**Product:** air-cooled spindle motor for a CNC router

**Who needs it and why**
- Builders and owners of small indoor routers that cut wood, plastics and aluminium.
- They want one motor that holds the cutter directly and needs no water or compressed air.

**Performance**
- 1.5 kW at the cutter at top speed; working range 8,000 to 24,000 rpm. Speed may drop by up to 8% at full load.
- Cutting forces of 300 N sideways and 300 N along the axis, at the tool nut's face.
- Run-out in the collet socket 0.01 mm at most; balance grade G2.5.
- Tools changed by hand with two spanners; tool nut tightened to 80 N m.

**Must fit**
- ER20 collets (ISO 15488), M25 x 1.5 nut, shanks to 13 mm.
- The router's flat plate: six M6 screws, two rows 30 mm apart, 60 mm pitch.
- The router's inverter: three-phase, 220 V, 400 Hz, up to 7 A, plain voltage/frequency control, with a thermistor input that must trip on overheating.
- The router's seven-pin M23 motor plug, 10 A a pin.

**Limits**
- 380 mm long with nut, 85 mm wide, 145 mm high from the plate.
- 6.5 kg.

**Environment and safety**
- Fine dust and splashes: IP54 for motor and connections.
- Fingers kept from moving parts to ISO 13857; the router guards the tool end.

**Service**
- Bearings replaceable without disturbing the winding; connector replaceable from outside.

**Business**
- 4,000 a year. Middle price: cost matters, but not before accuracy.
- We are a maker of machined parts and small motors. Our die casters run one general-purpose aluminium-silicon alloy and no pure aluminium.

# The design

**What the brief comes down to**

Torque is 1,500 W / (2π × 400 /s) = 0.6 N m, which is small. The hard parts are bearings that run true at 24,000 rpm under a 300 N side load, and getting rid of heat in a dusty room. I estimate 330 W of losses, to be tested.

**1. A two-pole induction motor on the cutter's shaft**

At 400 Hz two poles give 24,000 rpm; four would give 12,000 and need gearing. A permanent-magnet rotor would be smaller, but with plain voltage/frequency control it can fall out of step when a cutter grabs. An induction rotor only slips.

**2. Air through closed ducts in a square body**

A round body at the 85 mm limit, with a 2.5 mm shroud and a 71 mm stator tube, leaves a ring of about 1,070 mm² for air. That is enough, but its surface falls away 2.7 mm at the mounting screws, so it needs a separate foot. A 77 x 93 extrusion gives the flat face and four corner ducts of about 1,160 mm² in one piece. The dusty cooling air passes outside the motor cavity.

A shaft fan drives the air. A separate fan would blow equally at all speeds, but needs two more conductors: earth, three phases and two thermistor leads already use six of the seven pins. The price is that only about a third of the airflow is left at 8,000 rpm.

The fan cover is 63 mm deep to keep fingers off the fan. At 48 mm the fan's screw, washer and hub would turn 6.6 to 13.3 mm behind the grille's face, nearer to its slots than the 20 mm that ISO 13857 asks. At 63 mm the nearest of them, the screw, turns 6.6 + 15 = 21.6 mm behind the face.

**3. Stator and rotor**

- Each phase has 60 turns. Flux is 127 V / (4.44 × 400 × 60 × 0.96) = 1.24 mWb. Half passes each side of the yoke, 5.7 x 72 mm, at about 1.5 T. This sets the 66 mm outside and 72 mm length around a 35 mm bore.
- Four 0.53 mm wires in parallel carry 6 A at 6.8 A/mm². That is high, so the ducts lie close round the stator.
- The air gap is 0.3 mm.
- The cage is cast in A380, the alloy we have, so its bars and rings are made large. At 5% slip it loses 0.05/0.95 × 1,500 = 79 W. Pure aluminium would roughly halve that.
- Three thermistor beads, one a phase, sit in the end turns.

**4. A matched pair in front, a floating bearing behind**

One angular contact bearing at each end, preloaded by a spring, is simpler. But a 300 N axial force against the spring would unload it unless the spring were stronger than that, and both bearings would carry the spring all the time. Two 7005 bearings back to back, 16 mm apart, take thrust both ways. With the load 79.2 mm ahead of the pair's middle and 205.5 mm between supports, the front carries 300 × 284.7/205.5 = 416 N and the rear 116 N.

The housing alone grows 197 × 23e-6 × 50 = 0.23 mm when 50 K warm, so the rear 6002 slides in its seat. A wave spring loads it and an O-ring stops creep. Its 32 mm outside passes the 35 mm stator bore, so shaft and bearings come out forward as one unit. The next size, 35 mm outside, would not pass.

**5. The shaft**

It is 20MnCr5, case-hardened and ground. Bending is worst in the grinding relief at the rotor's front end, 19.4 mm across: 116 N × 133.5 mm on that section is about 22 MPa. Tightening to 80 N m gives about 90 MPa of shear at the spanner flats, where the 22.8 mm neck is cut to 19 mm around the collet socket. Stiffness sets the diameters, not strength. I estimate the first bending speed at 47,000 rpm, to be tested.

**6. Keeping dust out without rubbing seals**

Lip seals would heat at this speed. Each locknut instead has steps that run 0.3 mm radially clear of steps in the bearing seat, under a slinger. The same nuts have eight M3 holes each for balance screws. A plain bore on the ground shaft centres each nut, because a thread alone would not.

**7. Connections**

The M23 socket sits in a die-cast box on top, sealed by a gasket, with a captive dust cap. The leads have enough slack for the socket to be drawn out and soldered in the open. The housing has two earth screws and the box one, each on bare metal.

**Making, at 4,000 a year**

- **Housing:** 6063-T6 extrusion, sawn, bored in line, drilled and tapped. Casting would need long, drafted cores for the ducts.
- **Cores:** stamped 0.35 mm electrical steel, interlocked and ground. Bridges and teeth stay wider than 1.5 sheets.
- **Bearing seats:** C45 forgings. Bore, spigot and flange face are cut in one chucking.
- **Spacers, cap, locknuts, fan bush:** turned; spacers ground as a set.
- **Fan and cover:** moulded PA6-GF30, with draft and no undercuts.
- **Terminal box:** die-cast A380, socket holes drilled afterwards.
- **Gasket, label:** cut on steel-rule dies. **Dust cap:** moulded TPE.
- **Bought:** bearings, wave spring, O-ring, collet and nut, socket, thermistors, lead bush, screws.

**Assembly**

1. Wind and varnish the stator. Heat the housing and slide the stator in from the front, its keyway guided by a dog-point screw. Feed the leads up through their hole and snap the bush in over them.
2. Cast the cage into the rotor core, grind its bore, shrink it onto the shaft, grind its outside there and balance.
3. Fit cap, front pair, spacers, front seat and locknut, then the rear bearing.
4. Slide this unit in from the front and screw down the front seat.
5. Fit the rear seat with spring and O-ring, then the rear locknut. Run and trim the balance.
6. Fit fan and cover.
7. Lay the gasket, connect the earths, screw down the box. Solder the socket outside it and screw it on over the dust cap's gasket.
8. Add plate, label, collet and nut; test and run in.

**Check against the brief**

| Target | Verdict |
|---|---|
| 1.5 kW, speed drop to 8% | to be tested; estimated drop 4.5 to 5% at top speed. At 8,000 rpm full torque slips the same 1,200 rpm, 15%: open until the buyer allows half torque there or adds slip compensation |
| 7 A | to be tested; estimated 6 A |
| 300 N cutting forces | shaft stress met: 22 MPa, tripled for the notch, is 66 against about 400 MPa in fatigue; stiffness and bearing life to be tested |
| Nut at 80 N m | spanner flats met, about 90 MPa shear against 390 at yield; nut thread and socket mouth to be tested |
| Run-out 0.01 | to be tested |
| Balance G2.5 | to be tested; trimmed on each spindle |
| ER20, M6 pattern, M23 plug | met: M25 x 1.5, 13.5 mm bore for shanks; six M6, rows 30 mm, pitch 60 mm; seven pins, 6 A of 10 A |
| 380 x 85 x 145 mm | met: 358 x 77 x 128 |
| 6.5 kg | met: 5.87 kg |
| IP54 | to be tested |
| Fingers | met: behind slots to 7.5 mm wide, which ask 20 mm, the fan's screw is 63 - 41.4 = 21.6 mm away and the blades 63 - 28 = 35 mm |
| Overheating trip | to be tested; 130 °C thermistors fitted |
| Service | met: shaft unit leaves forward, socket from outside |
| Middle price | not costed |

**Weak spots still open**

- The rear labyrinth has 1.2 mm along the axis. Narrow bearings, machining and a warm housing may use most of it. Their sum must be worked out before release, and the gap widened if it is too small.
- The front seat's flange covers part of the ducts and leaves 830 mm² open. If the motor runs too hot at full load, its notches must grow.
- Long heavy cuts at low speed get little air; the thermistors guard them. The load it can hold at 8,000 rpm is to be measured, and the fan enlarged if that is too little.
- An overheated housing could loosen its grip on the stator. The dog-point screw then stops it turning. The loosest fit has yet to be calculated at the trip temperature, and tightened if it lets go.

design.py (build123d, millimetres) builds the pieces and their assembly, and ends with product, the parts list, where each made piece names the folder of its shop programs. Its other words: bodies: what moves as one, the first standing still; joins: how the copies of a body hold; joints: a tree, each at 0 in the pose drawn; flexible: thin and springy; stops: copies that meet at the end of a range; order: each copy with the way it comes from, and how far; show: about six seconds of the product at work; stands: false if it is held, hung or bolted down; mounted: what a wall, door or bench holds; comes_out: pulls right out; part_of: the larger machine; in_place: wound, tied or threaded where it sits; limbs: a latch, tab or flap that bends as part of its piece; yearly: how many are made in a year; spec: the ratings, loads, sizes and flows of such a product; harnesses: wires and cables with their ends, holds and runs, cut to length; tolerances: datums, sizes and fits that matter, by piece. Part 1 of 2:

FILE: design.py
"""Square air-cooled router spindle: 1.5 kW, 220 V, 400 Hz, 24,000 rpm, ER20."""
from math import cos, radians, sin, tan

from build123d import *

# Pieces on the spindle's axis are built along z, nose toward +z, with y up. Stations count from the housing's rear face.

PITCH = {3: 0.5, 4: 0.7, 5: 0.8, 6: 1}  # ISO metric coarse
CLEAR = {3: 3.4, 4: 4.5, 5: 5.5}  # clearance holes
BREAK = 0.5  # chamfer on turned edges
RELIEF_W, RELIEF_H, RELIEF_R = 2, 0.3, 0.5  # grinding relief at a shoulder
CREST = 0.08  # the shaft's threads are turned so much under size (6g), and the bearings pass over them

# Housing
WIDTH, HEIGHT, LENGTH, EDGE = 77, 93, 197, 2.5
BORE, REAR_BORE = 66, 64  # the step between them stops the stator
FREE_BORE, REGISTER, REGISTER_L = 66.5, 67, 7  # the stator passes clear of both; the nose sits in the register
DUCT_X, DUCT_WEB, DUCT_R = 21, 32, 1.8  # four corner ducts
DUCT_WALL, DUCT_ROOF, DUCT_FLOOR = 2.5, 8, 3.5
SEAT_SCREWS, TAP_DEPTH = [(x, y) for x in (-15, 15) for y in (-35, 35)], 12.5  # M5 in both ends
MOUNT_HOLES, MOUNT_DEPTH = [(x, LENGTH / 2 + z) for x in (-15, 15) for z in (-60, 0, 60)], 12  # M6 in the underside
LEAD_AT, LEAD_D, BUSH_L = (0, 34), 14, 15.5  # under the terminal box
EARTH_AT, EARTH_DEPTH = [(16, 42), (12, 54)], 8  # one screw for the socket's earth lead, one for the box's bond

# Stator: two poles, three phases
STACK_AT, STACK, STATOR_BORE, AIR_GAP = 70, 72, 35, 0.3
STATOR_FIT = 0.08  # shrink fit; the loosest pair, 0.04, is still tight at full load
KEYWAY_W, KEYWAY_H = 4, 1.5  # along the core, behind a tooth, for a dog-point screw under the rating plate
LOCK_AT, FIT_END = STACK_AT + STACK - 2.5, STACK_AT + STACK - 4  # the keyway finds the dog before the core enters its fit
SLOTS, TOOTH = 18, 2.2
SLOT_IN, SLOT_OUT, SLOT_MOUTH = 18.3, 27.3, 2
SLOT_ANGLE = radians(180 / SLOTS)
SLOT_APEX = TOOTH / 2 / sin(SLOT_ANGLE)
SLOT_CENTRE = (SLOT_OUT + TOOTH / 2) / (1 + sin(SLOT_ANGLE))
SLOT_R = SLOT_OUT - SLOT_CENTRE
LINER, LINER_LEG, CUFF = 0.2, 5.4, 2  # slot liners
WEDGE, WEDGE_LEG, WEDGE_CENTRE = 0.25, 2, 20.3  # U-shaped wedges rest on the tooth tips, and lap the liners by 3.5
WEDGE_R = (WEDGE_CENTRE - SLOT_APEX) * sin(SLOT_ANGLE) - LINER
LINER_FORM, WEDGE_FORM = (SLOT_CENTRE, SLOT_R, LINER, LINER_LEG, 1), (WEDGE_CENTRE, WEDGE_R, WEDGE, WEDGE_LEG, -1)
TURNS_ID, TURNS_OD, TURNS_L, TURNS_GAP = 38.5, 59, 18, 2.5  # end turns, with their lacing and phase separators
TURNS_R, BEAD = (TURNS_ID + TURNS_OD) / 4, (2, 4, 8)  # a thermistor bead is laced into each phase
BEAD_ANGLES = (30, -90, -210)
BEADS = [Rot(0, 0, a) * Pos(TURNS_R, 0, -TURNS_GAP - TURNS_L) for a in BEAD_ANGLES]

# Rotor
ROTOR_D, ROTOR_BORE, ROTOR_FIT = STATOR_BORE - 2 * AIR_GAP, 20, 0.04
CORE_STOCK = 0.1  # on the raw stack, ground off once the cage is cast
BARS, SKEW, ROTOR_TOOTH = 16, 360 / SLOTS, 2  # closed slots, skewed by one stator slot
BAR_ID, BAR_OD, BAR_R = 24, 33.2, 1  # bars and rings are sized for die-casting alloy: 1.2 ohm a phase when hot
RING_ID, RING_OD, RING_L = 23.6, 33.6, 15  # end rings

# Bearings: bore, inner ring's shoulder, outer ring's shoulder, outside, width
FRONT_BEARING = F_BORE, F_INNER, F_OUTER, F_OD, F_WIDTH = 25, 32, 41, 47, 12  # 7005
REAR_BEARING = R_BORE, R_INNER, R_OUTER, R_OD, R_WIDTH = 15, 20.4, 28, 32, 9  # 6002
SEAT_BAND = [-0.002, 0.003]  # of the shaft's seats; bearings are chosen by their marked bores to sit 0.001 to 0.004 tight
SPACER, SLIP = 16, 0.04
SPACER_OFFSET = 0.008  # the outer spacer is shorter by three times that fit, so that the pair keeps its light preload
INNER_SPACER, OUTER_SPACER = (F_BORE + SLIP, F_INNER - 1, SPACER), (F_OUTER, F_OD - SLIP, SPACER - SPACER_OFFSET)
REAR_AT, SPRING_ROOM, FLOAT = 4, 2.5, 0.006  # the rear bearing floats on its wave spring
CORD, CORD_GROOVE = 1.5, (34.4, 2)  # an O-ring, squeezed by a fifth, keeps its outer ring from creeping
CORD_AT = REAR_AT + R_WIDTH / 2

# Both locknuts are centred by a plain bore on the ground seat; their faces take a pin spanner and trim screws
PILOT_L, PILOT_PLAY = 3, 0.01
PIN_HOLE, TRIM_DEPTH = (4, 4), 4  # M3
PIN_ANGLES, TRIM_ANGLES = range(0, 360, 90), [a for a in range(0, 360, 30) if a % 90]

# Front bearing seat, cap and locknut
NOSE_D, NOSE_L = 64, 45
FLANGE_T, SIDE_LOBE, FORGE_DRAFT = 14, (72, 51), 3
TOP_LOBE, LOBE_R, SEAT_SINK = (44, 84), 7, (9.5, 8)  # carries the counterbored screws
SPIGOT_L, SPIGOT_FIT, LIP = 5, 0.01, 4  # with js6 both seats' spigots are k6
MAZE_D, MAZE_L, MAZE_GAP = 48.6, 4, 0.3  # stepped labyrinth
PAIR_END = LENGTH + NOSE_L - MAZE_L - LIP
PAIR_AT = PAIR_END - 2 * F_WIDTH - SPACER
CAP_D, CAP_T, CAP_GAP = 64, 5, 0.8  # the gap lets the cap clamp outer rings that are each 0.25 under width
CAP_SCREWS, CAP_CIRCLE, CAP_DEPTH = 6, 56, 8  # tightened evenly to 1 N m
CAP_AT = LENGTH - SPIGOT_L - CAP_GAP
CAP_SPIGOT = PAIR_AT - CAP_AT
SLINGER_D, LOCKNUT_L, PIN_CIRCLE = 52, 12, 38
LOCKNUT_STEPS = [(F_INNER - 1, 0), (F_INNER - 1, 1), (F_OUTER - 2 * MAZE_GAP, 1), (F_OUTER - 2 * MAZE_GAP, LIP + BREAK),
                 (MAZE_D - 2 * MAZE_GAP, LIP + BREAK), (MAZE_D - 2 * MAZE_GAP, LIP + MAZE_L + BREAK), (SLINGER_D, LIP + MAZE_L + BREAK)]

# Rear bearing seat and locknut
REAR_D, REAR_T, EAR_R = 69, 5, 6
REAR_SPIGOT, HUB_D, HUB_L, REAR_RELIEF = 4, 39, 14, 1.5
REAR_NUT_D, REAR_NUT_L, REAR_SLINGER_D, REAR_PIN_CIRCLE = 21, 14, 37, 25
REAR_MAZE = [(REAR_NUT_D, 0), (26, 0), (26, -REAR_T / 2), (31, -REAR_T / 2), (31, -REAR_T)]  # stepped labyrinth under a slinger
REAR_MAZE_GAP = 1.2  # along the axis; bearings that are under width and a warm housing both close it
REAR_NUT_STEPS = [(REAR_NUT_D - 2 * BREAK, 0), (REAR_NUT_D, -BREAK),
                  *[(d, z - REAR_MAZE_GAP - REAR_AT) for d, z in (*REAR_MAZE, (REAR_SLINGER_D, -REAR_T))]]

# Shaft; socket and nut thread are ER20 to ISO 15488
SHAFT_END, ER_MOUTH, ER_ANGLE = 282, 20, 8
ER_THREAD, ER_PITCH, ER_THREAD_L = 25, 1.5, 13.5
SOCKET_D, SOCKET_L = 13.5, 34  # room for a 13 mm shank
TAPER_L = (ER_MOUTH - SOCKET_D) / 2 / tan(radians(ER_ANGLE))
NECK_D, FLATS_AF, FLATS = 22.8, 19, (251, 263)  # spanner flats
COLLAR_D, COLLAR_L, MID_D = 30, 8, 23
TAIL_D, TAIL_NECK, REAR_PITCH = 18, 13.5, 1
FAN_AT, STUB_D, STUB_L, STUB_AF = -15, 10, 20, 8  # two flats drive the fan
STUB_DEPTH, CENTRE_D = 12, 6  # M5 behind a centre hole
SHAFT_START = FAN_AT - STUB_L
FRONT_THREAD = (PAIR_END + PILOT_L + 2.5, PAIR_END + LOCKNUT_L + 1)
REAR_THREAD = (REAR_AT - REAR_NUT_L - 1, REAR_AT - PILOT_L - RELIEF_W)
NECK = (FRONT_THREAD[1], SHAFT_END - ER_THREAD_L)
THREAD_RELIEFS = [(TAIL_NECK, REAR_THREAD[1], REAR_AT - PILOT_L), (NECK_D, PAIR_END + PILOT_L, FRONT_THREAD[0])]
SEAT_RELIEFS = [(d - 2 * RELIEF_H, z, z + RELIEF_W)
                for d, z in ((R_BORE, REAR_AT + R_WIDTH - RELIEF_W), (ROTOR_BORE, STACK_AT + STACK - RELIEF_W), (F_BORE, PAIR_AT))]

# ER20 collet and nut to ISO 15488; depths count from their front faces
COLLET_D, COLLET_L, SHANK = 21, 31.5, 6
COLLET_CONE, COLLET_GROOVE, COLLET_GAUGE = 4.8, (17.4, 2.8), 11.2
COLLET_FACE = COLLET_D - 2 * COLLET_CONE * tan(radians(30))
NUT_AT = SHAFT_END + COLLET_GAUGE
NUT_D, NUT_L, NUT_AF, NUT_HEX = 34, 19, 30, 10
NUT_LIP, NUT_LIP_D = (5.1, 6.5), 18.6  # extractor lip, clear of groove and shaft while the collet closes by 1
NUT_THROAT, NUT_THROAT_OFF, NUT_LEAD = 20.85, 1, 0.4  # off centre and chamfered, so that the collet snaps in and out by hand
NUT_RECESS, NUT_RELIEF = (22.8, 2.6), (25.4, 3)
NUT_SEAT_D = COLLET_FACE + 2 * NUT_RECESS[1] * tan(radians(30))
NUT_OUTSIDE = [(NUT_AF - 1, 0), (NUT_D, -1.5), (NUT_D, BREAK - NUT_L), (NUT_D - 2 * BREAK, -NUT_L)]
BALANCE_HOLES, BALANCE_CIRCLE, BALANCE_D = 10, 29.4, 1.5
BALANCE_DEPTHS = (2, 8)  # the deep ones make up for the throat

# Fan
FAN_D, FAN_T, FAN_HUB, FAN_RING = 66, 3, 19, 40
FAN_BUSH_D, FAN_BUSH_SINK, FAN_PLAY = 14, 1.5, 0.02  # a knurled bush, moulded in, centres the fan and takes the screw's load
FAN_L = STUB_L + 0.2  # the bush stands proud of the shaft, so that the washer clamps it
BLADES, BLADE_T, BLADE_H = 9, 1.8, 10  # they run into the hub

# Fan cover
COVER_L, COVER_WALL, COVER_DRAFT = 63, 2.5, 0.75  # the fan's screw turns 21.6 behind the grille's face; ISO 13857 asks 20
COVER_H = HEIGHT - 1  # its rim stays clear of the machine's plate
DOME_R, DOME_CENTRE = 83, 13.6
BEZEL_OD, BEZEL_ID, BEZEL_H = 64, 54, 1.8
GRILLE_D, GRILLE_RING, GRILLE_HUB, GRILLE_EYE = 51, 34, 15, 7.5
GRILLE_BARS, GRILLE_BAR, GRILLE_PITCH = 4, 3, 10.5
COVER_SCREWS, COVER_SEAT, COVER_SINK = [(0, -40), (0, 40)], 37, 8
COVER_BOSS = 7.6
INLET_D, INLET_T, INLET_END = GRILLE_D + 0.4, 1.8, FAN_AT - FAN_T - BLADE_H - 1.5  # a ring leads the air to the blades

# Terminal box and gasket
BOX_AT, BOX_W, BOX_H, BOX_EDGE, BOX_DRAFT = 39, 63, 34, 1.5, 1.2
BOX_SCREWS, BOX_SINK = [(x, y) for x in (-25.2, 25.2) for y in (-25.2, 25.2)], (7.6, 5)
BOX_WALL, BOX_BOSS, CORE_DRAFT = 2.5, 11, 1.7
BOX_RIB, PLUG_DEPTH = (6, 9), 5.5  # two ribs keep the holes of the socket's screws blind
BOND_AT, BOND_D = (0, 15, 21.5), 8  # the box's own earth boss, under its top
GASKET_W, GASKET_T, GASKET_SET = 62, 1.2, 1  # squeezed by a sixth when the box stands on its four feet
FOOT, FOOT_PLAY = 7.8, 0.6  # in the gasket's notched corners

# M23 socket
PLUG_HEIGHT, PLUG_FLANGE, PLUG_T, PLUG_D, PLUG_L = 17.3, 30, 2.5, 23, 13
PLUG_SCREWS = [(x, y) for x in (-12, 12) for y in (-12, 12)]
PIN_R = 5.3  # pins 1 to 7: clockwise on the face 1, 3, 6, 7, 5, 2 round 4
PINS = [(r * sin(radians(a)), r * cos(radians(a))) for r, a in ((PIN_R, 300), (PIN_R, 240), (PIN_R, 0), (0, 0), (PIN_R, 180), (PIN_R, 60), (PIN_R, 120))]
PLUG_HOLE, PLUG_BACK, PIN_TAIL = 20, 8, 11
CUP, CUP_SLEEVE = (1.5, 3), (1.95, 2.5, 8)  # solder cups for 1 mm2, and the sleeves shrunk over them
PIN_AT = [0.5] + [-0.5] * 6  # the earth pin makes first and breaks last
PLUG_FACE = Plane((0, -BOX_W / 2 + PLUG_HEIGHT * tan(radians(BOX_DRAFT)), PLUG_HEIGHT), (1, 0, 0), (0, -1, tan(radians(BOX_DRAFT))))

# Wiring: lengths are free ones between holds; the loops of slack count from the middle of the terminal box's rim
PINOUT = {"PE": 1, "U": 2, "V": 3, "W": 4, "PTC1": 5, "PTC2": 6}  # 7 is spare
PHASES, PHASE_PITCH, PHASE_AMPS, PTC_AMPS = {"U": "brown", "V": "black", "W": "grey"}, 3.5, 6, 0.002
LACE_STEP, LACE_L, BEAD_LEAD_L = 40, 17, 19  # the thermistors' leads are taped to the end turns over every second tooth
NECK_AT, PHASE_L, PTC_L, NECK_L = (0, 3, -18), 14, 18, 19  # all five leads enter one sleeve under the bush
BUSH_BORE, BUSH_GRIP, BUSH_MOUTH, BUSH_RIM = 4.5, 8, 11, 1.5  # the bush grips that sleeve, and flares toward the winding
LOOP_L, LOOP = 75, [(11, -10, 10), (25, 1, 12), (14, 13, 14), (2, 6, 17)]  # lets the socket be soldered outside the box
FORK_AT, TAILS = (0, -2, PLUG_HEIGHT), {2: 19, 3: 19, 4: 18, 5: 19, 6: 19}  # the sleeve ends, and the leads fan out to their cups
EARTH_L, EARTH_LOOP = 95, [(-20, -18, 5), (-26, -10, 13), (-23, 5, 23), (-9, 6, 27), (-5, -9, 23)]  # the last to come taut
BOND_L, BOND_LOOP = 85, [(-21, 14, 16), (-13, 24, 11), (3, 26, 7), (15, 19, 3), (8, 12, 1)]  # lets the box be tipped off the earth screws
LUG_T, LUG_ANGLES = 0.8, (-90, -10, 160)  # the ring lugs point along their loops

# Dust cap, standing open beside the socket
LID_X, LID_Z, STRAP_W, STRAP_R = -22, 33, 7.5, 5
LID_OD, LID_ID, LID_L, LID_RIM, LID_T = 27, 22.2, 7.5, 29, 1.5  # the crests of the socket's thread sink into its bore
LID = Plane((LID_X, 0, LID_Z), (0, 0, 1), (1, 0, 0))
LID_PIVOT = ((LID_X - LID_Z + PLUG_L + LID_T) / 2, (LID_X + LID_Z + PLUG_L + LID_T) / 2)  # the strap bends about it

# Rating plate and warning label
PLATE_AT, PLATE, PLATE_T, PLATE_R = 151, (53, 85), 0.5, 2
RIVETS = [(x, y) for x in (-23.2, 23.2) for y in (-38.5, 38.5)]
PLATE_HOLE, RIVET_HOLE = 2.2, (1.95, 5)
LABEL_AT, LABEL, LABEL_T = 97, (32, 22), 0.15


def rod(d, start, end, mode=Mode.ADD):
    """A cylinder along z between two heights."""
    with Locations((0, 0, (start + end) / 2)):
        Cylinder(d / 2, abs(end - start), mode=mode)


def turned(outline, mode=Mode.ADD):
    """Revolves an outline of (diameter, z) about z."""
    with BuildSketch(Plane.XZ) as half:
        Polygon(*[(d / 2, z) for d, z in outline], align=None)
    revolve(half.sketch, Axis.Z, mode=mode)


def tapped(d, depth):
    """Blind metric holes, drilled two pitches past the thread."""
    Hole(d / 2, depth)
    Hole((d - PITCH[d]) / 2, depth + 2 * PITCH[d])


def chamfered(width, height, edge):
    with BuildSketch() as outline:
        Rectangle(width, height)
        chamfer(outline.vertices(), edge)
    return outline.sketch


def on_top(points, station=0):
    """Places on the housing's top face, from (across, along)."""
    return [Plane((x, HEIGHT / 2, station + z), z_dir=(0, 1, 0)).location for x, z in points]


def ducts():
    with BuildSketch() as air:
        with Locations((0, (DUCT_FLOOR - DUCT_ROOF) / 2)):
            Rectangle(WIDTH - 2 * DUCT_WALL, HEIGHT - DUCT_ROOF - DUCT_FLOOR)
        Rectangle(2 * DUCT_X, HEIGHT, mode=Mode.SUBTRACT)
        Rectangle(WIDTH, DUCT_WEB, mode=Mode.SUBTRACT)
        Circle(BORE / 2 + DUCT_WALL, mode=Mode.SUBTRACT)
        fillet(air.vertices(), DUCT_R)
    return air.sketch


def housing_bore():
    """The steps from the front face to the stator's stop."""
    return [(REGISTER + 2 * BREAK, LENGTH), (REGISTER, LENGTH - BREAK), (REGISTER, LENGTH - REGISTER_L), (FREE_BORE, LENGTH - REGISTER_L - 1),
            (FREE_BORE, FIT_END + 1), (BORE, FIT_END), (BORE, STACK_AT), (REAR_BORE, STACK_AT)]


def make_housing():
    with BuildPart() as housing:
        with BuildSketch():
            add(chamfered(WIDTH, HEIGHT, EDGE))
            add(ducts(), mode=Mode.SUBTRACT)
        extrude(amount=LENGTH)
        turned([(0, LENGTH), *housing_bore(), (REAR_BORE, BREAK), (REAR_BORE + 2 * BREAK, 0), (0, 0)], Mode.SUBTRACT)
        with Locations(Plane.XY, Plane.XY.offset(LENGTH)), Locations(*SEAT_SCREWS):
            tapped(5, TAP_DEPTH)
        with Locations(*COVER_SCREWS):
            tapped(4, TAP_DEPTH)
        with Locations(*[Plane((x, -HEIGHT / 2, z), z_dir=(0, -1, 0)) for x, z in MOUNT_HOLES]):
            tapped(6, MOUNT_DEPTH)
        with Locations(*on_top(BOX_SCREWS, BOX_AT)):
            Hole(4 / 2, DUCT_ROOF + 2)
        with Locations(*on_top([(0, LOCK_AT)])):
            Hole(5 / 2, HEIGHT / 4)
        with Locations(*on_top([LEAD_AT])):
            Hole(LEAD_D / 2, HEIGHT / 4)
        with Locations(*on_top(EARTH_AT)):
            tapped(4, EARTH_DEPTH)
        with Locations(*on_top(RIVETS, PLATE_AT)):
            Hole(RIVET_HOLE[0] / 2, RIVET_HOLE[1])
    return housing.part


def flank(centre, r, along=0):
    """Where a round of radius r at centre meets a line parallel to a slot's side, or so far along that line."""
    return centre - r * sin(SLOT_ANGLE) + along * cos(SLOT_ANGLE), r * cos(SLOT_ANGLE) + along * sin(SLOT_ANGLE)


def slot():
    """One round-bottomed stator slot along +x, between teeth of even width."""
    with BuildSketch() as room:
        with BuildLine():
            Polyline((SLOT_IN, 0), (SLOT_IN, (SLOT_IN - SLOT_APEX) * tan(SLOT_ANGLE)), flank(SLOT_CENTRE, SLOT_R))
            RadiusArc(flank(SLOT_CENTRE, SLOT_R), (SLOT_OUT, 0), SLOT_R)
            mirror(about=Plane.XZ)
        make_face()
    return room.sketch


def lined_slot():
    """The room that liner and wedge leave for the wires."""
    inner, outer = WEDGE_R - WEDGE, SLOT_R - LINER
    with BuildSketch() as room:
        with BuildLine():
            RadiusArc((WEDGE_CENTRE - inner, 0), flank(WEDGE_CENTRE, inner), inner)
            Polyline(flank(WEDGE_CENTRE, inner), flank(WEDGE_CENTRE, inner, WEDGE_LEG), flank(WEDGE_CENTRE, WEDGE_R, WEDGE_LEG), flank(SLOT_CENTRE, outer))
            RadiusArc(flank(SLOT_CENTRE, outer), (SLOT_CENTRE + outer, 0), outer)
            mirror(about=Plane.XZ)
        make_face()
    return room.sketch


def make_stator_core(stock=0):
    room = slot()
    with BuildPart() as core:
        with BuildSketch():
            Circle((BORE + STATOR_FIT) / 2 + stock)
            Circle(STATOR_BORE / 2 - stock, mode=Mode.SUBTRACT)
            with PolarLocations(0, SLOTS):
                add(room, mode=Mode.SUBTRACT)
            with PolarLocations(SLOT_IN, SLOTS):
                Rectangle(2 * SLOT_MOUTH, SLOT_MOUTH, mode=Mode.SUBTRACT)
            with Locations((0, BORE / 2)):
                RectangleRounded(KEYWAY_W, 2 * KEYWAY_H, 0.25, mode=Mode.SUBTRACT)
        extrude(amount=STACK)
        if not stock:
            turned([(BORE + STATOR_FIT - 2 * BREAK, 0), (BORE + STATOR_FIT + 2 * BREAK, 0), (BORE + STATOR_FIT + 2 * BREAK, 4 * BREAK)], Mode.SUBTRACT)  # lead-in
    return core.part


def make_lining(centre, outside, thick, leg, way):
    """A strip formed to a U in a slot; its bend lies outward (way 1) or toward the bore (-1)."""
    r = outside - thick / 2
    (x, y), (u, v) = flank(centre, r), flank(centre, r, -way * leg)
    with BuildPart() as lining:
        with BuildSketch(Plane.XY.offset(-CUFF)):
            with BuildLine():
                ThreePointArc((x, -y), (centre + way * r, 0), (x, y))
                for side in (1, -1):
                    Line((x, side * y), (u, side * v))
            trace(line_width=thick)
        extrude(amount=STACK + 2 * CUFF, dir=(0, 0, 1))
    return lining.part


def make_slot_liner():
    return make_lining(*LINER_FORM)


def make_slot_wedge():
    return make_lining(*WEDGE_FORM)


def make_winding():
    room, bead = lined_slot(), make_thermistor()
    with BuildPart() as winding:
        with BuildSketch(Plane.XZ) as turns:
            with Locations((TURNS_R, STACK + TURNS_GAP + TURNS_L / 2)):
                Rectangle((TURNS_OD - TURNS_ID) / 2, TURNS_L)
            fillet(turns.vertices().group_by(Axis.Y)[-1], 4)
        revolve(axis=Axis.Z)
        mirror(about=Plane.XY.offset(STACK / 2))
        with BuildSketch(Plane.XY.offset(-TURNS_GAP)):
            with PolarLocations(0, SLOTS):
                add(room)
        extrude(amount=STACK + 2 * TURNS_GAP)
        with Locations(*BEADS):
            add(bead, mode=Mode.SUBTRACT)
    return winding.part


def skewed_bars():
    """The rotor's slots, between teeth of even width."""
    with BuildSketch() as slots:
        Circle(BAR_OD / 2)
        Circle(BAR_ID / 2, mode=Mode.SUBTRACT)
        with PolarLocations(BAR_OD / 2, BARS):
            Rectangle(BAR_OD / 2, ROTOR_TOOTH, mode=Mode.SUBTRACT)
        fillet(slots.vertices(), BAR_R)
    return [Solid.extrude_linear_with_rotation(face, (0, 0, 0), (0, 0, STACK), SKEW) for face in slots.faces()]


def make_rotor_core(stock=0):
    with BuildPart() as core:
        rod(ROTOR_D + 2 * stock, 0, STACK)
        Hole(ROTOR_BORE / 2 - stock)
        add(skewed_bars(), mode=Mode.SUBTRACT)
    return core.part


def end_rings():
    lean = 2 * RING_L * tan(radians(2.5))
    with BuildPart() as rings:
        turned([(RING_ID, 0), (RING_ID + lean, -RING_L), (RING_OD - lean, -RING_L), (RING_OD, 0)])
        mirror(about=Plane.XY.offset(STACK / 2))
    return rings.part


def make_rotor_cage():
    with BuildPart() as cage:
        add(end_rings())
        add(skewed_bars())
    return cage.part


def shaft_outline(stock=0, under=0):
    """The steps from the fan end to the collar, and from the collet end to the collar; stock lies on the ground seats, and the threads are under size."""
    shoulder, rotor_end, lead_in = REAR_AT + R_WIDTH, STACK_AT + STACK, (ER_THREAD - NECK_D) / 2
    rear, rotor, front = (d + 2 * stock for d in (R_BORE, ROTOR_BORE + ROTOR_FIT, F_BORE))
    tail = [(STUB_D - 2 * BREAK, SHAFT_START), (STUB_D, SHAFT_START + BREAK), (STUB_D, FAN_AT), (TAIL_NECK, FAN_AT), (TAIL_NECK, REAR_THREAD[0]),
            (R_BORE - under, REAR_THREAD[0] + (R_BORE - TAIL_NECK) / 2), (R_BORE - under, REAR_THREAD[1]), (rear, REAR_THREAD[1] + 1), (rear, shoulder - stock), (TAIL_D, shoulder - stock)]
    middle = [(TAIL_D, STACK_AT), (rotor, STACK_AT + 2 * (rotor - TAIL_D)), (rotor, rotor_end), (MID_D, rotor_end), (MID_D, PAIR_AT - COLLAR_L - 3), (COLLAR_D, PAIR_AT - COLLAR_L)]
    nose = [(NECK_D, SHAFT_END), (ER_THREAD - under, SHAFT_END - lead_in), (ER_THREAD - under, FRONT_THREAD[0]), (front, FRONT_THREAD[0] - 1), (front, PAIR_AT + stock), (COLLAR_D, PAIR_AT + stock)]
    return tail, middle, nose


def make_shaft():
    tail, middle, nose = shaft_outline()
    lead_in = (ER_THREAD - NECK_D) / 2
    with BuildPart() as shaft:
        turned([(0, SHAFT_START), *tail, *middle, *nose[::-1], (0, SHAFT_END)])
        turned([(0, SHAFT_END), (ER_MOUTH, SHAFT_END), (SOCKET_D, SHAFT_END - TAPER_L), (SOCKET_D, SHAFT_END - SOCKET_L), (0, SHAFT_END - SOCKET_L)], Mode.SUBTRACT)
        turned([(ER_THREAD, NECK[0] - lead_in), (NECK_D, NECK[0]), (NECK_D, NECK[1]), (COLLAR_D, NECK[1]), (COLLAR_D, NECK[0] - lead_in)], Mode.SUBTRACT)
        for d, start, end in THREAD_RELIEFS:
            turned([(d, start), (COLLAR_D, start), (COLLAR_D, end), (d, end)], Mode.SUBTRACT)
        with BuildSketch(Plane.XZ):
            for d, start, end in SEAT_RELIEFS:
                with Locations((d / 2, start)):
                    RectangleRounded(COLLAR_D / 2, end - start, RELIEF_R, align=Align.MIN)
        revolve(axis=Axis.Z, mode=Mode.SUBTRACT)
        with BuildSketch(Plane.XY.offset(FLATS[0])):
            with GridLocations(0, FLATS_AF + 5, 1, 2):
                Rectangle(NECK_D, 5)
        extrude(amount=FLATS[1] - FLATS[0], mode=Mode.SUBTRACT)
        with BuildSketch(Plane.XY.offset(SHAFT_START)):
            with GridLocations(0, STUB_AF + 5, 1, 2):
                Rectangle(STUB_D, 5)
        extrude(amount=STUB_L - 1, mode=Mode.SUBTRACT)
        with Locations((0, 0, SHAFT_START)):
            tapped(5, STUB_DEPTH)
        turned([(0, SHAFT_START), (CENTRE_D, SHAFT_START), (0, SHAFT_START + CENTRE_D * cos(radians(30)))], Mode.SUBTRACT)
    return shaft.part


def flange_form(stock=0):
    """A forged cross; the air leaves the ducts through its notches, 830 mm2 in all."""
    with BuildPart() as flange:
        with BuildSketch(Plane.XY.offset(-stock)) as cross:
            Rectangle(*SIDE_LOBE)
            Rectangle(*TOP_LOBE)
            fillet(cross.vertices().filter_by(lambda v: abs(v.X) < SIDE_LOBE[0] / 2), LOBE_R)
            fillet(cross.vertices().filter_by(lambda v: abs(v.X) == SIDE_LOBE[0] / 2), LOBE_R / 2)
        extrude(amount=FLANGE_T + stock)
        draft(flange.faces().sort_by(Axis.Z)[1:-1], Plane.XY, FORGE_DRAFT)
        fillet(flange.edges().group_by(Axis.Z)[-1], 1.5)
    return flange.part


def make_front_seat():
    spigot, floor = REGISTER + SPIGOT_FIT, PAIR_END - LENGTH
    with BuildPart() as seat:
        add(flange_form())
        turned([(0, -SPIGOT_L), (spigot - 2 * BREAK, -SPIGOT_L), (spigot, BREAK - SPIGOT_L), (spigot, 0), (NOSE_D, 0),
                (NOSE_D, NOSE_L - BREAK), (NOSE_D - 2 * BREAK, NOSE_L), (0, NOSE_L)])
        turned([(0, -SPIGOT_L), (F_OD + 2 * BREAK, -SPIGOT_L), (F_OD, BREAK - SPIGOT_L), (F_OD, floor), (F_OUTER, floor),
                (F_OUTER, floor + LIP), (MAZE_D, floor + LIP), (MAZE_D, NOSE_L), (0, NOSE_L)], Mode.SUBTRACT)
        rod(F_OD + 2 * RELIEF_H, floor - RELIEF_W, floor, Mode.SUBTRACT)
        with Locations(Plane.XY.offset(FLANGE_T)), Locations(*SEAT_SCREWS):
            CounterBoreHole(CLEAR[5] / 2, SEAT_SINK[0] / 2, SEAT_SINK[1])
        with Locations((0, 0, -SPIGOT_L)), PolarLocations(CAP_CIRCLE / 2, CAP_SCREWS):
            tapped(4, CAP_DEPTH)
    return seat.part


def make_bearing_cap():
    with BuildPart() as cap:
        turned([(COLLAR_D + 2 * MAZE_GAP, -CAP_T), (CAP_D - 2 * BREAK, -CAP_T), (CAP_D, BREAK - CAP_T), (CAP_D, 0), (F_OD - SLIP, 0),
                (F_OD - SLIP, CAP_SPIGOT - BREAK), (F_OD - SLIP - 2 * BREAK, CAP_SPIGOT), (F_OUTER, CAP_SPIGOT), (F_OUTER, 1), (COLLAR_D + 2 * MAZE_GAP, 1)])
        with PolarLocations(CAP_CIRCLE / 2, CAP_SCREWS):
            Hole(CLEAR[4] / 2)
    return cap.part


def make_spacer(bore, outside, length):
    with BuildPart() as spacer:
        rod(outside, 0, length)
        Hole(bore / 2)
        chamfer(spacer.edges().filter_by(GeomType.CIRCLE), 0.3)
    return spacer.part


def make_inner_spacer():
    return make_spacer(*INNER_SPACER)


def make_outer_spacer():
    return make_spacer(*OUTER_SPACER)


def on_circle(d, angles, z):
    return [(d / 2 * cos(radians(a)), d / 2 * sin(radians(a)), z) for a in angles]


def make_locknut(steps, bore, face, circle):
    """It bears at z = 0, and its slinger ends at the outer face."""
    rim, way = steps[-1][0], face / abs(face)
    with BuildPart() as nut:
        turned([(0, 0), *steps, (rim, face - way * BREAK), (rim - 2 * BREAK, face), (0, face)])
        Hole(bore / 2)  # M25 x 1.5 or M15 x 1
        rod(bore + PILOT_PLAY, 0, way * (PILOT_L + BREAK), Mode.SUBTRACT)
        with Locations(*on_circle(circle, PIN_ANGLES, face)):
            Hole(PIN_HOLE[0] / 2, PIN_HOLE[1])
        with Locations(*on_circle(circle, TRIM_ANGLES, face)):
            tapped(3, TRIM_DEPTH)
    return nut.part


def make_front_locknut():
    return make_locknut(LOCKNUT_STEPS, F_BORE, LOCKNUT_L, PIN_CIRCLE)


def rear_flange():
    """A disc with four ears, clear of the ducts and of the cover's bosses."""
    with BuildSketch() as flange:
        Circle(REAR_D / 2)
        for x, y in SEAT_SCREWS:
            SlotCenterPoint((0, 0), (x, y), 2 * EAR_R)
        fillet(flange.vertices().filter_by(lambda v: abs(Vector(v).length - REAR_D / 2) < 0.01 and abs(v.Y) > 1), 3)
    return flange.sketch


def make_rear_seat():
    spigot, bore, floor = REAR_BORE + SPIGOT_FIT, R_OD + FLOAT, REAR_AT - SPRING_ROOM
    with BuildPart() as seat:
        extrude(rear_flange(), -REAR_T, taper=FORGE_DRAFT)
        turned([(0, 0), (spigot, 0), (spigot, REAR_SPIGOT - BREAK), (spigot - 2 * BREAK, REAR_SPIGOT), (HUB_D, REAR_SPIGOT),
                (HUB_D, HUB_L - BREAK), (HUB_D - 2 * BREAK, HUB_L), (bore + 2, HUB_L), (bore, HUB_L - 1), (bore, floor), (0, floor)])
        rod(R_OD + 2 * RELIEF_H, floor, floor + REAR_RELIEF, Mode.SUBTRACT)
        rod(CORD_GROOVE[0], CORD_AT - CORD_GROOVE[1] / 2, CORD_AT + CORD_GROOVE[1] / 2, Mode.SUBTRACT)
        turned([(0, floor), *[(d + 2 * MAZE_GAP, z) for d, z in ((REAR_NUT_D, floor), *REAR_MAZE)], (0, -REAR_T)], Mode.SUBTRACT)
        with Locations(*SEAT_SCREWS):
            Hole(CLEAR[5] / 2)
    return seat.part


def make_rear_locknut():
    return make_locknut(REAR_NUT_STEPS, R_BORE, -REAR_NUT_L, REAR_PIN_CIRCLE)


def stub_bore():
    with BuildSketch() as bore:
        Circle((STUB_D + FAN_PLAY) / 2)
        Rectangle(2 * STUB_D, STUB_AF + 0.1, mode=Mode.INTERSECT)
    return bore.sketch


def make_fan_bush():
    with BuildPart() as bush:
        rod(FAN_BUSH_D, -FAN_L, 0)
        extrude(stub_bore(), -FAN_L, mode=Mode.SUBTRACT)
        Hole(STUB_D / 2 + BREAK, FAN_BUSH_SINK)  # clears the run-out of the flats
    return bush.part


def make_fan():
    with BuildPart() as fan:
        with BuildSketch():
            Circle(FAN_D / 2)
        extrude(amount=-FAN_T, taper=2)
        with BuildSketch(Plane.XY.offset(-FAN_T)):
            with PolarLocations((FAN_D + FAN_BUSH_D) / 4, BLADES):
                SlotOverall((FAN_D - FAN_BUSH_D) / 2 - 1, BLADE_T)
        extrude(amount=-BLADE_H, taper=0.7)
        turned([(FAN_RING - 1.6, -FAN_T), (FAN_RING - 1.4, -FAN_T - 2), (FAN_RING + 1.4, -FAN_T - 2), (FAN_RING + 1.6, -FAN_T)])
        turned([(0, -FAN_T), (FAN_HUB + 0.6, -FAN_T), (FAN_HUB, BREAK - FAN_L), (0, BREAK - FAN_L)])
        Hole(FAN_BUSH_D / 2)
    return fan.part


def cover_form(inset=0):
    """The cover's outside, or with an inset the room in it."""
    with BuildPart() as form:
        extrude(chamfered(WIDTH - 2 * inset, COVER_H - 2 * inset, EDGE - inset / 2), inset - COVER_L, taper=COVER_DRAFT)
        with Locations((0, 0, DOME_CENTRE)):
            Sphere(DOME_R - inset, rotation=(0, -90, 0), mode=Mode.INTERSECT)
        fillet(form.faces().filter_by(GeomType.SPHERE)[0].outer_wire().edges(), 1)
    return form.part


def cover_room():
    with BuildPart() as room:
        add(cover_form(COVER_WALL))
        for start, d in ((0, COVER_BOSS), (COVER_WALL - COVER_SEAT, COVER_SINK + 3.5)):
            with BuildSketch(Plane.XY.offset(start)):
                with Locations(*[(x, y * 1.1) for x, y in COVER_SCREWS]):
                    SlotCenterToCenter(COVER_SCREWS[1][1] / 5, d, rotation=90)
            extrude(amount=-COVER_L, taper=-0.6, mode=Mode.SUBTRACT)
        turned([(INLET_D, -COVER_L), (INLET_D + 2 * INLET_T, -COVER_L), (INLET_D + 2 * INLET_T - 0.7, INLET_END), (INLET_D + 0.7, INLET_END)], Mode.SUBTRACT)
    return room.part


def cover_openings():
    """The grille's windows and the screws' counterbores."""
    with BuildPart() as openings:
        with BuildSketch(Plane.XY.offset(-COVER_L)):
            Circle(GRILLE_D / 2)
            Circle((GRILLE_RING + GRILLE_BAR) / 2, mode=Mode.SUBTRACT)
            Circle((GRILLE_RING - GRILLE_BAR) / 2)
            Circle(GRILLE_HUB / 2, mode=Mode.SUBTRACT)
            with GridLocations(0, GRILLE_PITCH, 1, GRILLE_BARS):
                Rectangle(BEZEL_ID, GRILLE_BAR, mode=Mode.SUBTRACT)
            Circle(GRILLE_EYE / 2)
        extrude(amount=COVER_WALL, taper=3)
        with BuildSketch(Plane.XY.offset(-COVER_SEAT)):
            with Locations(*COVER_SCREWS):
                Circle(COVER_SINK / 2 - 0.2)
        extrude(amount=COVER_SEAT - COVER_L, taper=-0.6)
    return openings.part


def cover_outside():
    with BuildPart() as outside:
        add(cover_form())
        turned([(BEZEL_ID, -COVER_L), (BEZEL_ID + 0.4, -COVER_L - BEZEL_H), (BEZEL_OD - 0.4, -COVER_L - BEZEL_H), (BEZEL_OD, 1 - COVER_L), (BEZEL_ID, 1 - COVER_L)])
    return outside.part


def cored_holes(places, depth, taper):
    """Clearance holes for M4 that widen from the screws' seats toward z = 0."""
    with BuildPart() as pins:
        with BuildSketch(Plane.XY.offset(depth)):
            with Locations(*places):
                Circle(CLEAR[4] / 2)
        extrude(amount=-depth, taper=-taper)
    return pins.part


def cover_inside():
    return cover_room() + cored_holes(COVER_SCREWS, -COVER_SEAT, 0.5)


def make_fan_cover():
    with BuildPart() as cover:
        add(cover_outside())
        add(cover_inside(), mode=Mode.SUBTRACT)
        add(cover_openings(), mode=Mode.SUBTRACT)
    return cover.part


def box_opening(inset=0, ribs=()):
    """The room between the box's walls, corner bosses and ribs."""
    with BuildSketch() as room:
        Rectangle(BOX_W - 2 * BOX_WALL - 2 * inset, BOX_W - 2 * BOX_WALL - 2 * inset)
        with GridLocations(BOX_W, BOX_W, 2, 2):
            Rectangle(2 * (BOX_BOSS + inset), 2 * (BOX_BOSS + inset), mode=Mode.SUBTRACT)
        for x in ribs:
            with Locations((x, -BOX_W / 2)):
                Rectangle(BOX_RIB[0], 2 * BOX_RIB[1], mode=Mode.SUBTRACT)
        fillet(room.vertices(), 2)
    return room.sketch


def box_outside():
    with BuildPart() as box:
        extrude(chamfered(BOX_W, BOX_W, BOX_EDGE), BOX_H, taper=BOX_DRAFT)
        fillet(box.edges().group_by(Axis.Z)[-1], 0.6)
        with BuildSketch():
            with GridLocations(GASKET_W, GASKET_W, 2, 2):
                Rectangle(2 * FOOT, 2 * FOOT)
            add(chamfered(GASKET_W, GASKET_W, BOX_EDGE), mode=Mode.INTERSECT)
        extrude(amount=-GASKET_SET)
        with BuildSketch(Plane.XY.offset(BOX_H - BOX_SINK[1])):
            with Locations(*BOX_SCREWS):
                Circle(BOX_SINK[0] / 2 - 0.1)
        extrude(amount=BOX_SINK[1], taper=-4, mode=Mode.SUBTRACT)
    return box.part


def box_inside():
    with BuildPart() as room:
        extrude(box_opening(ribs={x for x, y in PLUG_SCREWS}), BOX_H - BOX_WALL)
        draft(room.faces().sort_by(Axis.Z)[1:-1], Plane.XY, CORE_DRAFT)
        with BuildSketch(Plane(BOND_AT)):
            Circle(BOND_D / 2)
        extrude(amount=BOX_H - BOND_AT[2], taper=-3, mode=Mode.SUBTRACT)
        fillet(room.edges().group_by(Axis.Z)[-1], 0.9)
        with Locations((0, 0, -GASKET_SET)):
            add(cored_holes(BOX_SCREWS, BOX_H - BOX_SINK[1] + GASKET_SET, CORE_DRAFT))
    return room.part


def make_terminal_box():
    with BuildPart() as box:
        add(box_outside())
        add(box_inside(), mode=Mode.SUBTRACT)
        with Locations(PLUG_FACE):
            Hole(PLUG_HOLE / 2, BOX_RIB[1] + 1)
            with Locations(*PLUG_SCREWS):
                tapped(3, PLUG_DEPTH)
        with Locations(BOND_AT):
            tapped(4, EARTH_DEPTH)
    return box.part


def make_box_gasket():
    with BuildPart() as gasket:
        with BuildSketch() as outline:
            Rectangle(GASKET_W, GASKET_W)
            with GridLocations(GASKET_W, GASKET_W, 2, 2):
                Rectangle(2 * (FOOT + FOOT_PLAY), 2 * (FOOT + FOOT_PLAY), mode=Mode.SUBTRACT)
            fillet(outline.vertices(), 1)
            add(box_opening(1.2), mode=Mode.SUBTRACT)
        extrude(amount=GASKET_T)
    return gasket.part


def lid_room():
    """The hollow of the dust cap, with a sealing step and a shallow dish."""
    with BuildPart() as room:
        turned([(0, -0.4), (10, -0.4), (11, 0), (LID_ID - 3, 0), (LID_ID - 2.8, 1), (LID_ID, 1), (LID_ID + 0.2, LID_L), (0, LID_L)])
    return LID * room.part


def make_dust_cap():
    """Socket gasket, strap and cap in one."""
    with BuildPart() as cap:
        with BuildSketch():
            RectangleRounded(PLUG_FLANGE, PLUG_FLANGE, 3)
        extrude(amount=LID_T)
        Hole(PLUG_HOLE / 2)
        with Locations(*PLUG_SCREWS):
            Hole(CLEAR[3] / 2)
        with BuildSketch(Plane.XZ):
            with BuildLine():
                FilletPolyline((1 - PLUG_FLANGE / 2, LID_T / 2), (LID_X - LID_T / 2, LID_T / 2), (LID_X - LID_T / 2, LID_Z - LID_ID / 2), radius=STRAP_R)
            trace(line_width=LID_T)
        extrude(amount=STRAP_W / 2, both=True)
        with BuildSketch(LID):
            Circle(LID_RIM / 2)
            with Locations((LID_RIM / 2, 0)):
                SlotOverall(13, 9)  # pull tab
        extrude(amount=-LID_T)
        with BuildSketch(LID):
            Circle(LID_OD / 2)
        extrude(amount=LID_L, taper=1.5)
        add(lid_room(), mode=Mode.SUBTRACT)
    return cap.part


def make_rating_plate():
    with BuildPart() as plate:
        with BuildSketch():
            RectangleRounded(*PLATE, PLATE_R)
            with Locations(*RIVETS):
                Circle(PLATE_HOLE / 2, mode=Mode.SUBTRACT)
        extrude(amount=PLATE_T)
    return plate.part


def make_warning_label():
    with BuildPart() as label:
        with BuildSketch():
            RectangleRounded(*LABEL, 1)
        extrude(amount=LABEL_T)
    return label.part


# Bought parts

def make_inner_ring(bore, inner, outer, outside, width):
    with BuildPart() as ring:
        rod(inner, 0, width)
        Hole(bore / 2)
        chamfer(ring.edges().filter_by(GeomType.CIRCLE).group_by(SortBy.RADIUS)[0], 0.4)
        with Locations((0, 0, width / 2)):
            Torus(inner / 2 + width / 6, width / 4 + 0.04, mode=Mode.SUBTRACT)  # raceway
    return ring.part


def make_outer_ring(bore, inner, outer, outside, width):
    """With its balls and seals."""
    with BuildPart() as ring:
        rod(outside, 0, width)
        chamfer(ring.edges().filter_by(GeomType.CIRCLE), 0.4)
        Hole(inner / 2 + 0.05)
        with Locations((0, 0, 0), (0, 0, width)):
            Hole(outer / 2, 0.3)
        with Locations((0, 0, width / 2)):
            Torus(inner / 2 + width / 6, width / 4)
    return ring.part


def make_wave_spring():
    t, rise = 0.4, SPRING_ROOM / 2
    with BuildPart() as spring:
        rims = [Edge.make_spline([(r * cos(radians(a)), r * sin(radians(a)), rise * (1 + cos(radians(3 * a))) - t / 2) for a in range(0, 360, 15)], periodic=True)
                for r in (R_OD / 2 - 3.7, R_OD / 2 - 0.3)]
        add(Solid.extrude(Face.make_surface_from_curves(*rims), (0, 0, t)))
    return spring.part


def make_o_ring():
    with BuildPart() as ring:
        Torus((R_OD - 0.5 + CORD) / 2, CORD / 2)
    return ring.part


def make_collet():
    groove_end = -COLLET_CONE - COLLET_GROOVE[1]
    tail = ER_MOUTH - 2 * (COLLET_L - COLLET_GAUGE) * tan(radians(ER_ANGLE))
    crest = ER_MOUTH + 2 * (COLLET_GAUGE + groove_end) * tan(radians(ER_ANGLE))
    with BuildPart() as collet:
        turned([(SHANK, 0), (COLLET_FACE, 0), (COLLET_D, -COLLET_CONE), (COLLET_GROOVE[0], -COLLET_CONE), (COLLET_GROOVE[0], groove_end),
                (crest, groove_end), (tail, -COLLET_L), (SHANK, -COLLET_L)])
        for z, start in ((0, 15), (-COLLET_L, 45)):
            with Locations((0, 0, z)), PolarLocations(0, 3, start, 180):
                Box(COLLET_D + 1, 0.5, 2 * (COLLET_L - 3), mode=Mode.SUBTRACT)
    return collet.part


def make_collet_nut():
    with BuildPart() as nut:
        turned([(COLLET_FACE, 0), *NUT_OUTSIDE, (NUT_LIP_D, -NUT_L), (NUT_LIP_D, -NUT_RECESS[1]), (NUT_SEAT_D, -NUT_RECESS[1])])
        rod(ER_THREAD, -NUT_L, -NUT_LIP[1], Mode.SUBTRACT)
        rod(NUT_RELIEF[0], -NUT_LIP[1] - NUT_RELIEF[1], -NUT_LIP[1], Mode.SUBTRACT)
        rod(NUT_RECESS[0], -NUT_LIP[0], -NUT_RECESS[1], Mode.SUBTRACT)
        with Locations((NUT_THROAT_OFF, 0)):
            rod(NUT_THROAT, -NUT_LIP[1], -NUT_LIP[0], Mode.SUBTRACT)
            with Locations((0, 0, -NUT_LIP[0] - NUT_LEAD / 2)):
                Cone(NUT_THROAT / 2, NUT_THROAT / 2 + NUT_LEAD, NUT_LEAD, mode=Mode.SUBTRACT)
        with BuildSketch():
            Circle(NUT_D)
            RegularPolygon(NUT_AF / 2, 6, major_radius=False, mode=Mode.SUBTRACT)
        extrude(amount=-NUT_HEX, mode=Mode.SUBTRACT)
        for x, y, z in on_circle(BALANCE_CIRCLE, range(90, 450, 360 // BALANCE_HOLES), -NUT_L):
            with Locations((x, y, z)):
                Hole(BALANCE_D / 2, BALANCE_DEPTHS[x < -NUT_THROAT_OFF])
    return nut.part


def make_socket_shell():
    with BuildPart() as shell:
        with BuildSketch():
            RectangleRounded(PLUG_FLANGE, PLUG_FLANGE, 3)
        extrude(amount=PLUG_T)
        fillet(shell.edges().group_by(Axis.Z)[-1], 0.5)
        turned([(0, -PLUG_BACK), (PLUG_HOLE - 0.4, -PLUG_BACK), (PLUG_HOLE - 0.4, 0), (PLUG_D + 1, 0), (PLUG_D + 1, 5), (PLUG_D - 1.5, 5), (PLUG_D - 1.5, 6.2),
                (PLUG_D, 6.5), (PLUG_D, PLUG_L - 1.5), (PLUG_D - 1, PLUG_L - 1), (PLUG_D - 1, PLUG_L), (0, PLUG_L)])  # M23 x 1
        with Locations((0, 0, PLUG_L)):
            CounterBoreHole(17 / 2, 20 / 2, PLUG_L - 2)
        with Locations(*PLUG_SCREWS):
            Hole(CLEAR[3] / 2)
        with Locations((0, 0, PLUG_L)), PolarLocations(PLUG_D / 2 - 1, 3, 205, 100):
            Box(3, 2.2, 1.6, mode=Mode.SUBTRACT)  # coding notches
    return shell.part


def make_socket_insert():
    with BuildPart() as insert:
        rod(17, -PLUG_BACK, 2)
        rod(20, 2, 3)
        with Locations(*PINS):
            Hole(1)
    return insert.part


def make_socket_pin():
    with BuildPart() as pin:
        rod(1.6, 3, PLUG_L - 1)
        fillet(pin.edges().group_by(Axis.Z)[-1], 0.7)
        rod(2, -PIN_TAIL, 3)
        rod(CUP[0], -PIN_TAIL, CUP[1] - PIN_TAIL, Mode.SUBTRACT)
    return pin.part


def make_cap_screw(d, length):
    head, key = {4: (7, 3), 5: (8.5, 4)}[d]
    with BuildPart() as screw:
        turned([(0, -length), (0.76 * d, -length), (d, 0.12 * d - length), (d, 0), (head, 0), (head, 0.9 * d), (head - 0.2 * d, d), (0, d)])
        with BuildSketch(Plane.XY.offset(d)):
            RegularPolygon(key / 2, 6, major_radius=False)
        extrude(amount=-0.55 * d, mode=Mode.SUBTRACT)
    return screw.part


def make_dog_screw():
    """M5 x 12, standing on its tip."""
    with BuildPart() as screw:
        turned([(0, 0), (3.5, 0), (3.5, 2.5), (5, 3.2), (5, 12), (0, 12)])
        with BuildSketch(Plane.XY.offset(12)):
            RegularPolygon(2.5 / 2, 6, major_radius=False)
        extrude(amount=-3, mode=Mode.SUBTRACT)
    return screw.part

def make_pan_screw(d, length):
    head, height = {3: (5.6, 2.4), 4: (8, 3.1)}[d]
    with BuildPart() as screw:
        rod(head, 0, height)
        fillet(screw.edges().group_by(Axis.Z)[-1], 0.55 * height)
        rod(d, -length, 0)
        with Locations((0, 0, height)), PolarLocations(0, 2, 0, 180):
            Box(d, d / 4, d, mode=Mode.SUBTRACT)
    return screw.part


def make_washer(bore, outside, thick):
    with BuildPart() as washer:
        rod(outside, 0, thick)
        Hole(bore / 2)
    return washer.part


def make_drive_rivet():
    with BuildPart() as rivet:
        rod(4, 0, 1.3)
        fillet(rivet.edges().group_by(Axis.Z)[-1], 1.2)
        rod(2, -5, 0)
    return rivet.part


def make_cup_sleeve():
    return make_washer(*CUP_SLEEVE)


def make_lead_bush():
    with BuildPart() as bush:
        rod(LEAD_D + 4, 0, BUSH_RIM)
        turned([(0, 0), (LEAD_D + 0.2, 0), (LEAD_D + 0.2, -BUSH_L), (LEAD_D + 1.6, -BUSH_L), (LEAD_D - 1, -BUSH_L - 2), (0, -BUSH_L - 2)])  # its barb opens in the bore
        turned([(0, BUSH_RIM), (BUSH_BORE, BUSH_RIM), (BUSH_BORE, BUSH_RIM - BUSH_GRIP), (BUSH_MOUTH, -BUSH_L - 2), (0, -BUSH_L - 2)], Mode.SUBTRACT)
    return bush.part


def make_thermistor():
    with BuildPart() as bead:
        Box(*BEAD, align=(Align.CENTER, Align.CENTER, Align.MIN))
        fillet(bead.edges().filter_by(Axis.Z), 0.8)
    return bead.part


def at(station, x=0, y=0):
    """The place of a piece on, or parallel to, the spindle's axis."""
    return Plane((0, station, HEIGHT / 2), (-1, 0, 0), (0, 1, 0)).location * Pos(x, y)


def spot(place, x, y, z):
    return list((place * Pos(x, y, z)).position)


BACK = Rot(180, 0, 0)
BOX = Pos(0, BOX_AT, HEIGHT + GASKET_SET)
PLUG = BOX * PLUG_FACE.location * Pos(0, 0, LID_T - 0.2)
BUSH = Pos(*LEAD_AT, HEIGHT)
EARTH_FACES = [*[Pos(-x, y, HEIGHT) for x, y in EARTH_AT], BOX * Pos(BOND_AT) * BACK]  # bare metal under each ring lug
THERMISTORS = [at(STACK_AT) * place for place in BEADS]
SOCKET_PINS = [PLUG * Pos(x, y, z) for (x, y), z in zip(PINS, PIN_AT)]
PAIR = (PAIR_AT, PAIR_END - F_WIDTH)
SLOT_PLACES = [at(STACK_AT) * Rot(0, 0, 360 * k / SLOTS) for k in range(SLOTS)]

if __name__ == "__main__":
    liner, wedge, pin, rivet = make_slot_liner(), make_slot_wedge(), make_socket_pin(), make_drive_rivet()
    inner, outer = make_inner_ring(*FRONT_BEARING), make_outer_ring(*FRONT_BEARING)
    m5x16, m4x12, m4x40, m4x45, m3x8 = make_cap_screw(5, 16), make_cap_screw(4, 12), make_cap_screw(4, 40), make_cap_screw(4, 45), make_pan_screw(3, 8)
    assembly = Compound(children=[
        at(0) * make_housing(),  # Housing-1
        at(STACK_AT) * make_stator_core(),  # Stator core-1
        *[place * liner for place in SLOT_PLACES],  # Slot liner
        *[place * wedge for place in SLOT_PLACES],  # Slot wedge
        at(STACK_AT) * make_winding(),  # Winding-1
        *[place * make_thermistor() for place in THERMISTORS],  # Thermistor
        Pos(0, LOCK_AT, (HEIGHT + BORE) / 2 - KEYWAY_H) * make_dog_screw(),  # Stator screw, thread lock-1
        at(0) * make_shaft(),  # Shaft-1
        at(STACK_AT) * make_rotor_core(),  # Rotor core-1
        at(STACK_AT) * make_rotor_cage(),  # Rotor cage-1
        at(LENGTH) * make_front_seat(),  # Front bearing seat-1
        *[at(z) * inner for z in PAIR],  # Front bearing inner ring
        *[at(z) * outer for z in PAIR],  # Front bearing outer ring
        at(PAIR_AT + F_WIDTH) * make_inner_spacer(),  # Inner spacer-1
        at(PAIR_AT + F_WIDTH) * make_outer_spacer(),  # Outer spacer-1
        at(CAP_AT) * make_bearing_cap(),  # Bearing cap-1
        *[at(CAP_AT - CAP_T) * place * BACK * m4x12 for place in PolarLocations(CAP_CIRCLE / 2, CAP_SCREWS)],  # Bearing cap screw, thread lock
        at(PAIR_END) * make_front_locknut(),  # Front locknut-1
        *[at(LENGTH + FLANGE_T - SEAT_SINK[1], x, y) * m5x16 for x, y in SEAT_SCREWS],  # Front seat screw, thread lock
        at(0) * make_rear_seat(),  # Rear bearing seat-1
        *[at(-REAR_T, x, y) * BACK * m5x16 for x, y in SEAT_SCREWS],  # Rear seat screw, thread lock
        at(REAR_AT) * make_inner_ring(*REAR_BEARING),  # Rear bearing inner ring-1
        at(REAR_AT) * make_outer_ring(*REAR_BEARING),  # Rear bearing outer ring-1
        at(REAR_AT - SPRING_ROOM) * make_wave_spring(),  # Wave spring-1
        at(CORD_AT) * make_o_ring(),  # Bearing O-ring-1
        at(REAR_AT) * make_rear_locknut(),  # Rear locknut-1
        at(FAN_AT) * make_fan(),  # Fan-1
        at(FAN_AT) * make_fan_bush(),  # Fan bush-1
        at(FAN_AT - FAN_L) * BACK * make_washer(5.3, 15, 1.2),  # Fan washer-1
        at(FAN_AT - FAN_L - 1.2) * BACK * make_cap_screw(5, 12),  # Fan screw, thread lock-1
        at(0) * make_fan_cover(),  # Fan cover-1
        *[at(-COVER_SEAT, x, y) * BACK * m4x45 for x, y in COVER_SCREWS],  # Cover screw, thread lock
        at(NUT_AT) * make_collet_nut(),  # Collet nut-1
        at(NUT_AT) * make_collet(),  # Collet-1
        BUSH * make_lead_bush(),  # Lead bush-1
        *[place * Pos(0, 0, LUG_T) * make_washer(4.3, 8, 0.5) for place in EARTH_FACES],  # Earth lock washer
        *[place * Pos(0, 0, LUG_T + 0.5) * make_pan_screw(4, 8) for place in EARTH_FACES],  # Earth screw
        Pos(0, BOX_AT, HEIGHT) * make_box_gasket(),  # Box gasket-1
        BOX * make_terminal_box(),  # Terminal box-1
        *[BOX * Pos(x, y, BOX_H - BOX_SINK[1]) * m4x40 for x, y in BOX_SCREWS],  # Box screw, thread lock
        BOX * PLUG_FACE.location * make_dust_cap(),  # Dust cap-1
        PLUG * make_socket_shell(),  # Socket shell-1
        PLUG * make_socket_insert(),  # Socket insert-1
        *[place * pin for place in SOCKET_PINS],  # Socket pin
        *[PLUG * Pos(x, y, -PLUG_BACK) * BACK * make_cup_sleeve() for x, y in PINS],  # Cup sleeve
        *[PLUG * Pos(x, y, PLUG_T) * m3x8 for x, y in PLUG_SCREWS],  # Socket screw, thread lock
        Pos(0, PLATE_AT, HEIGHT) * make_rating_plate(),  # Rating plate-1
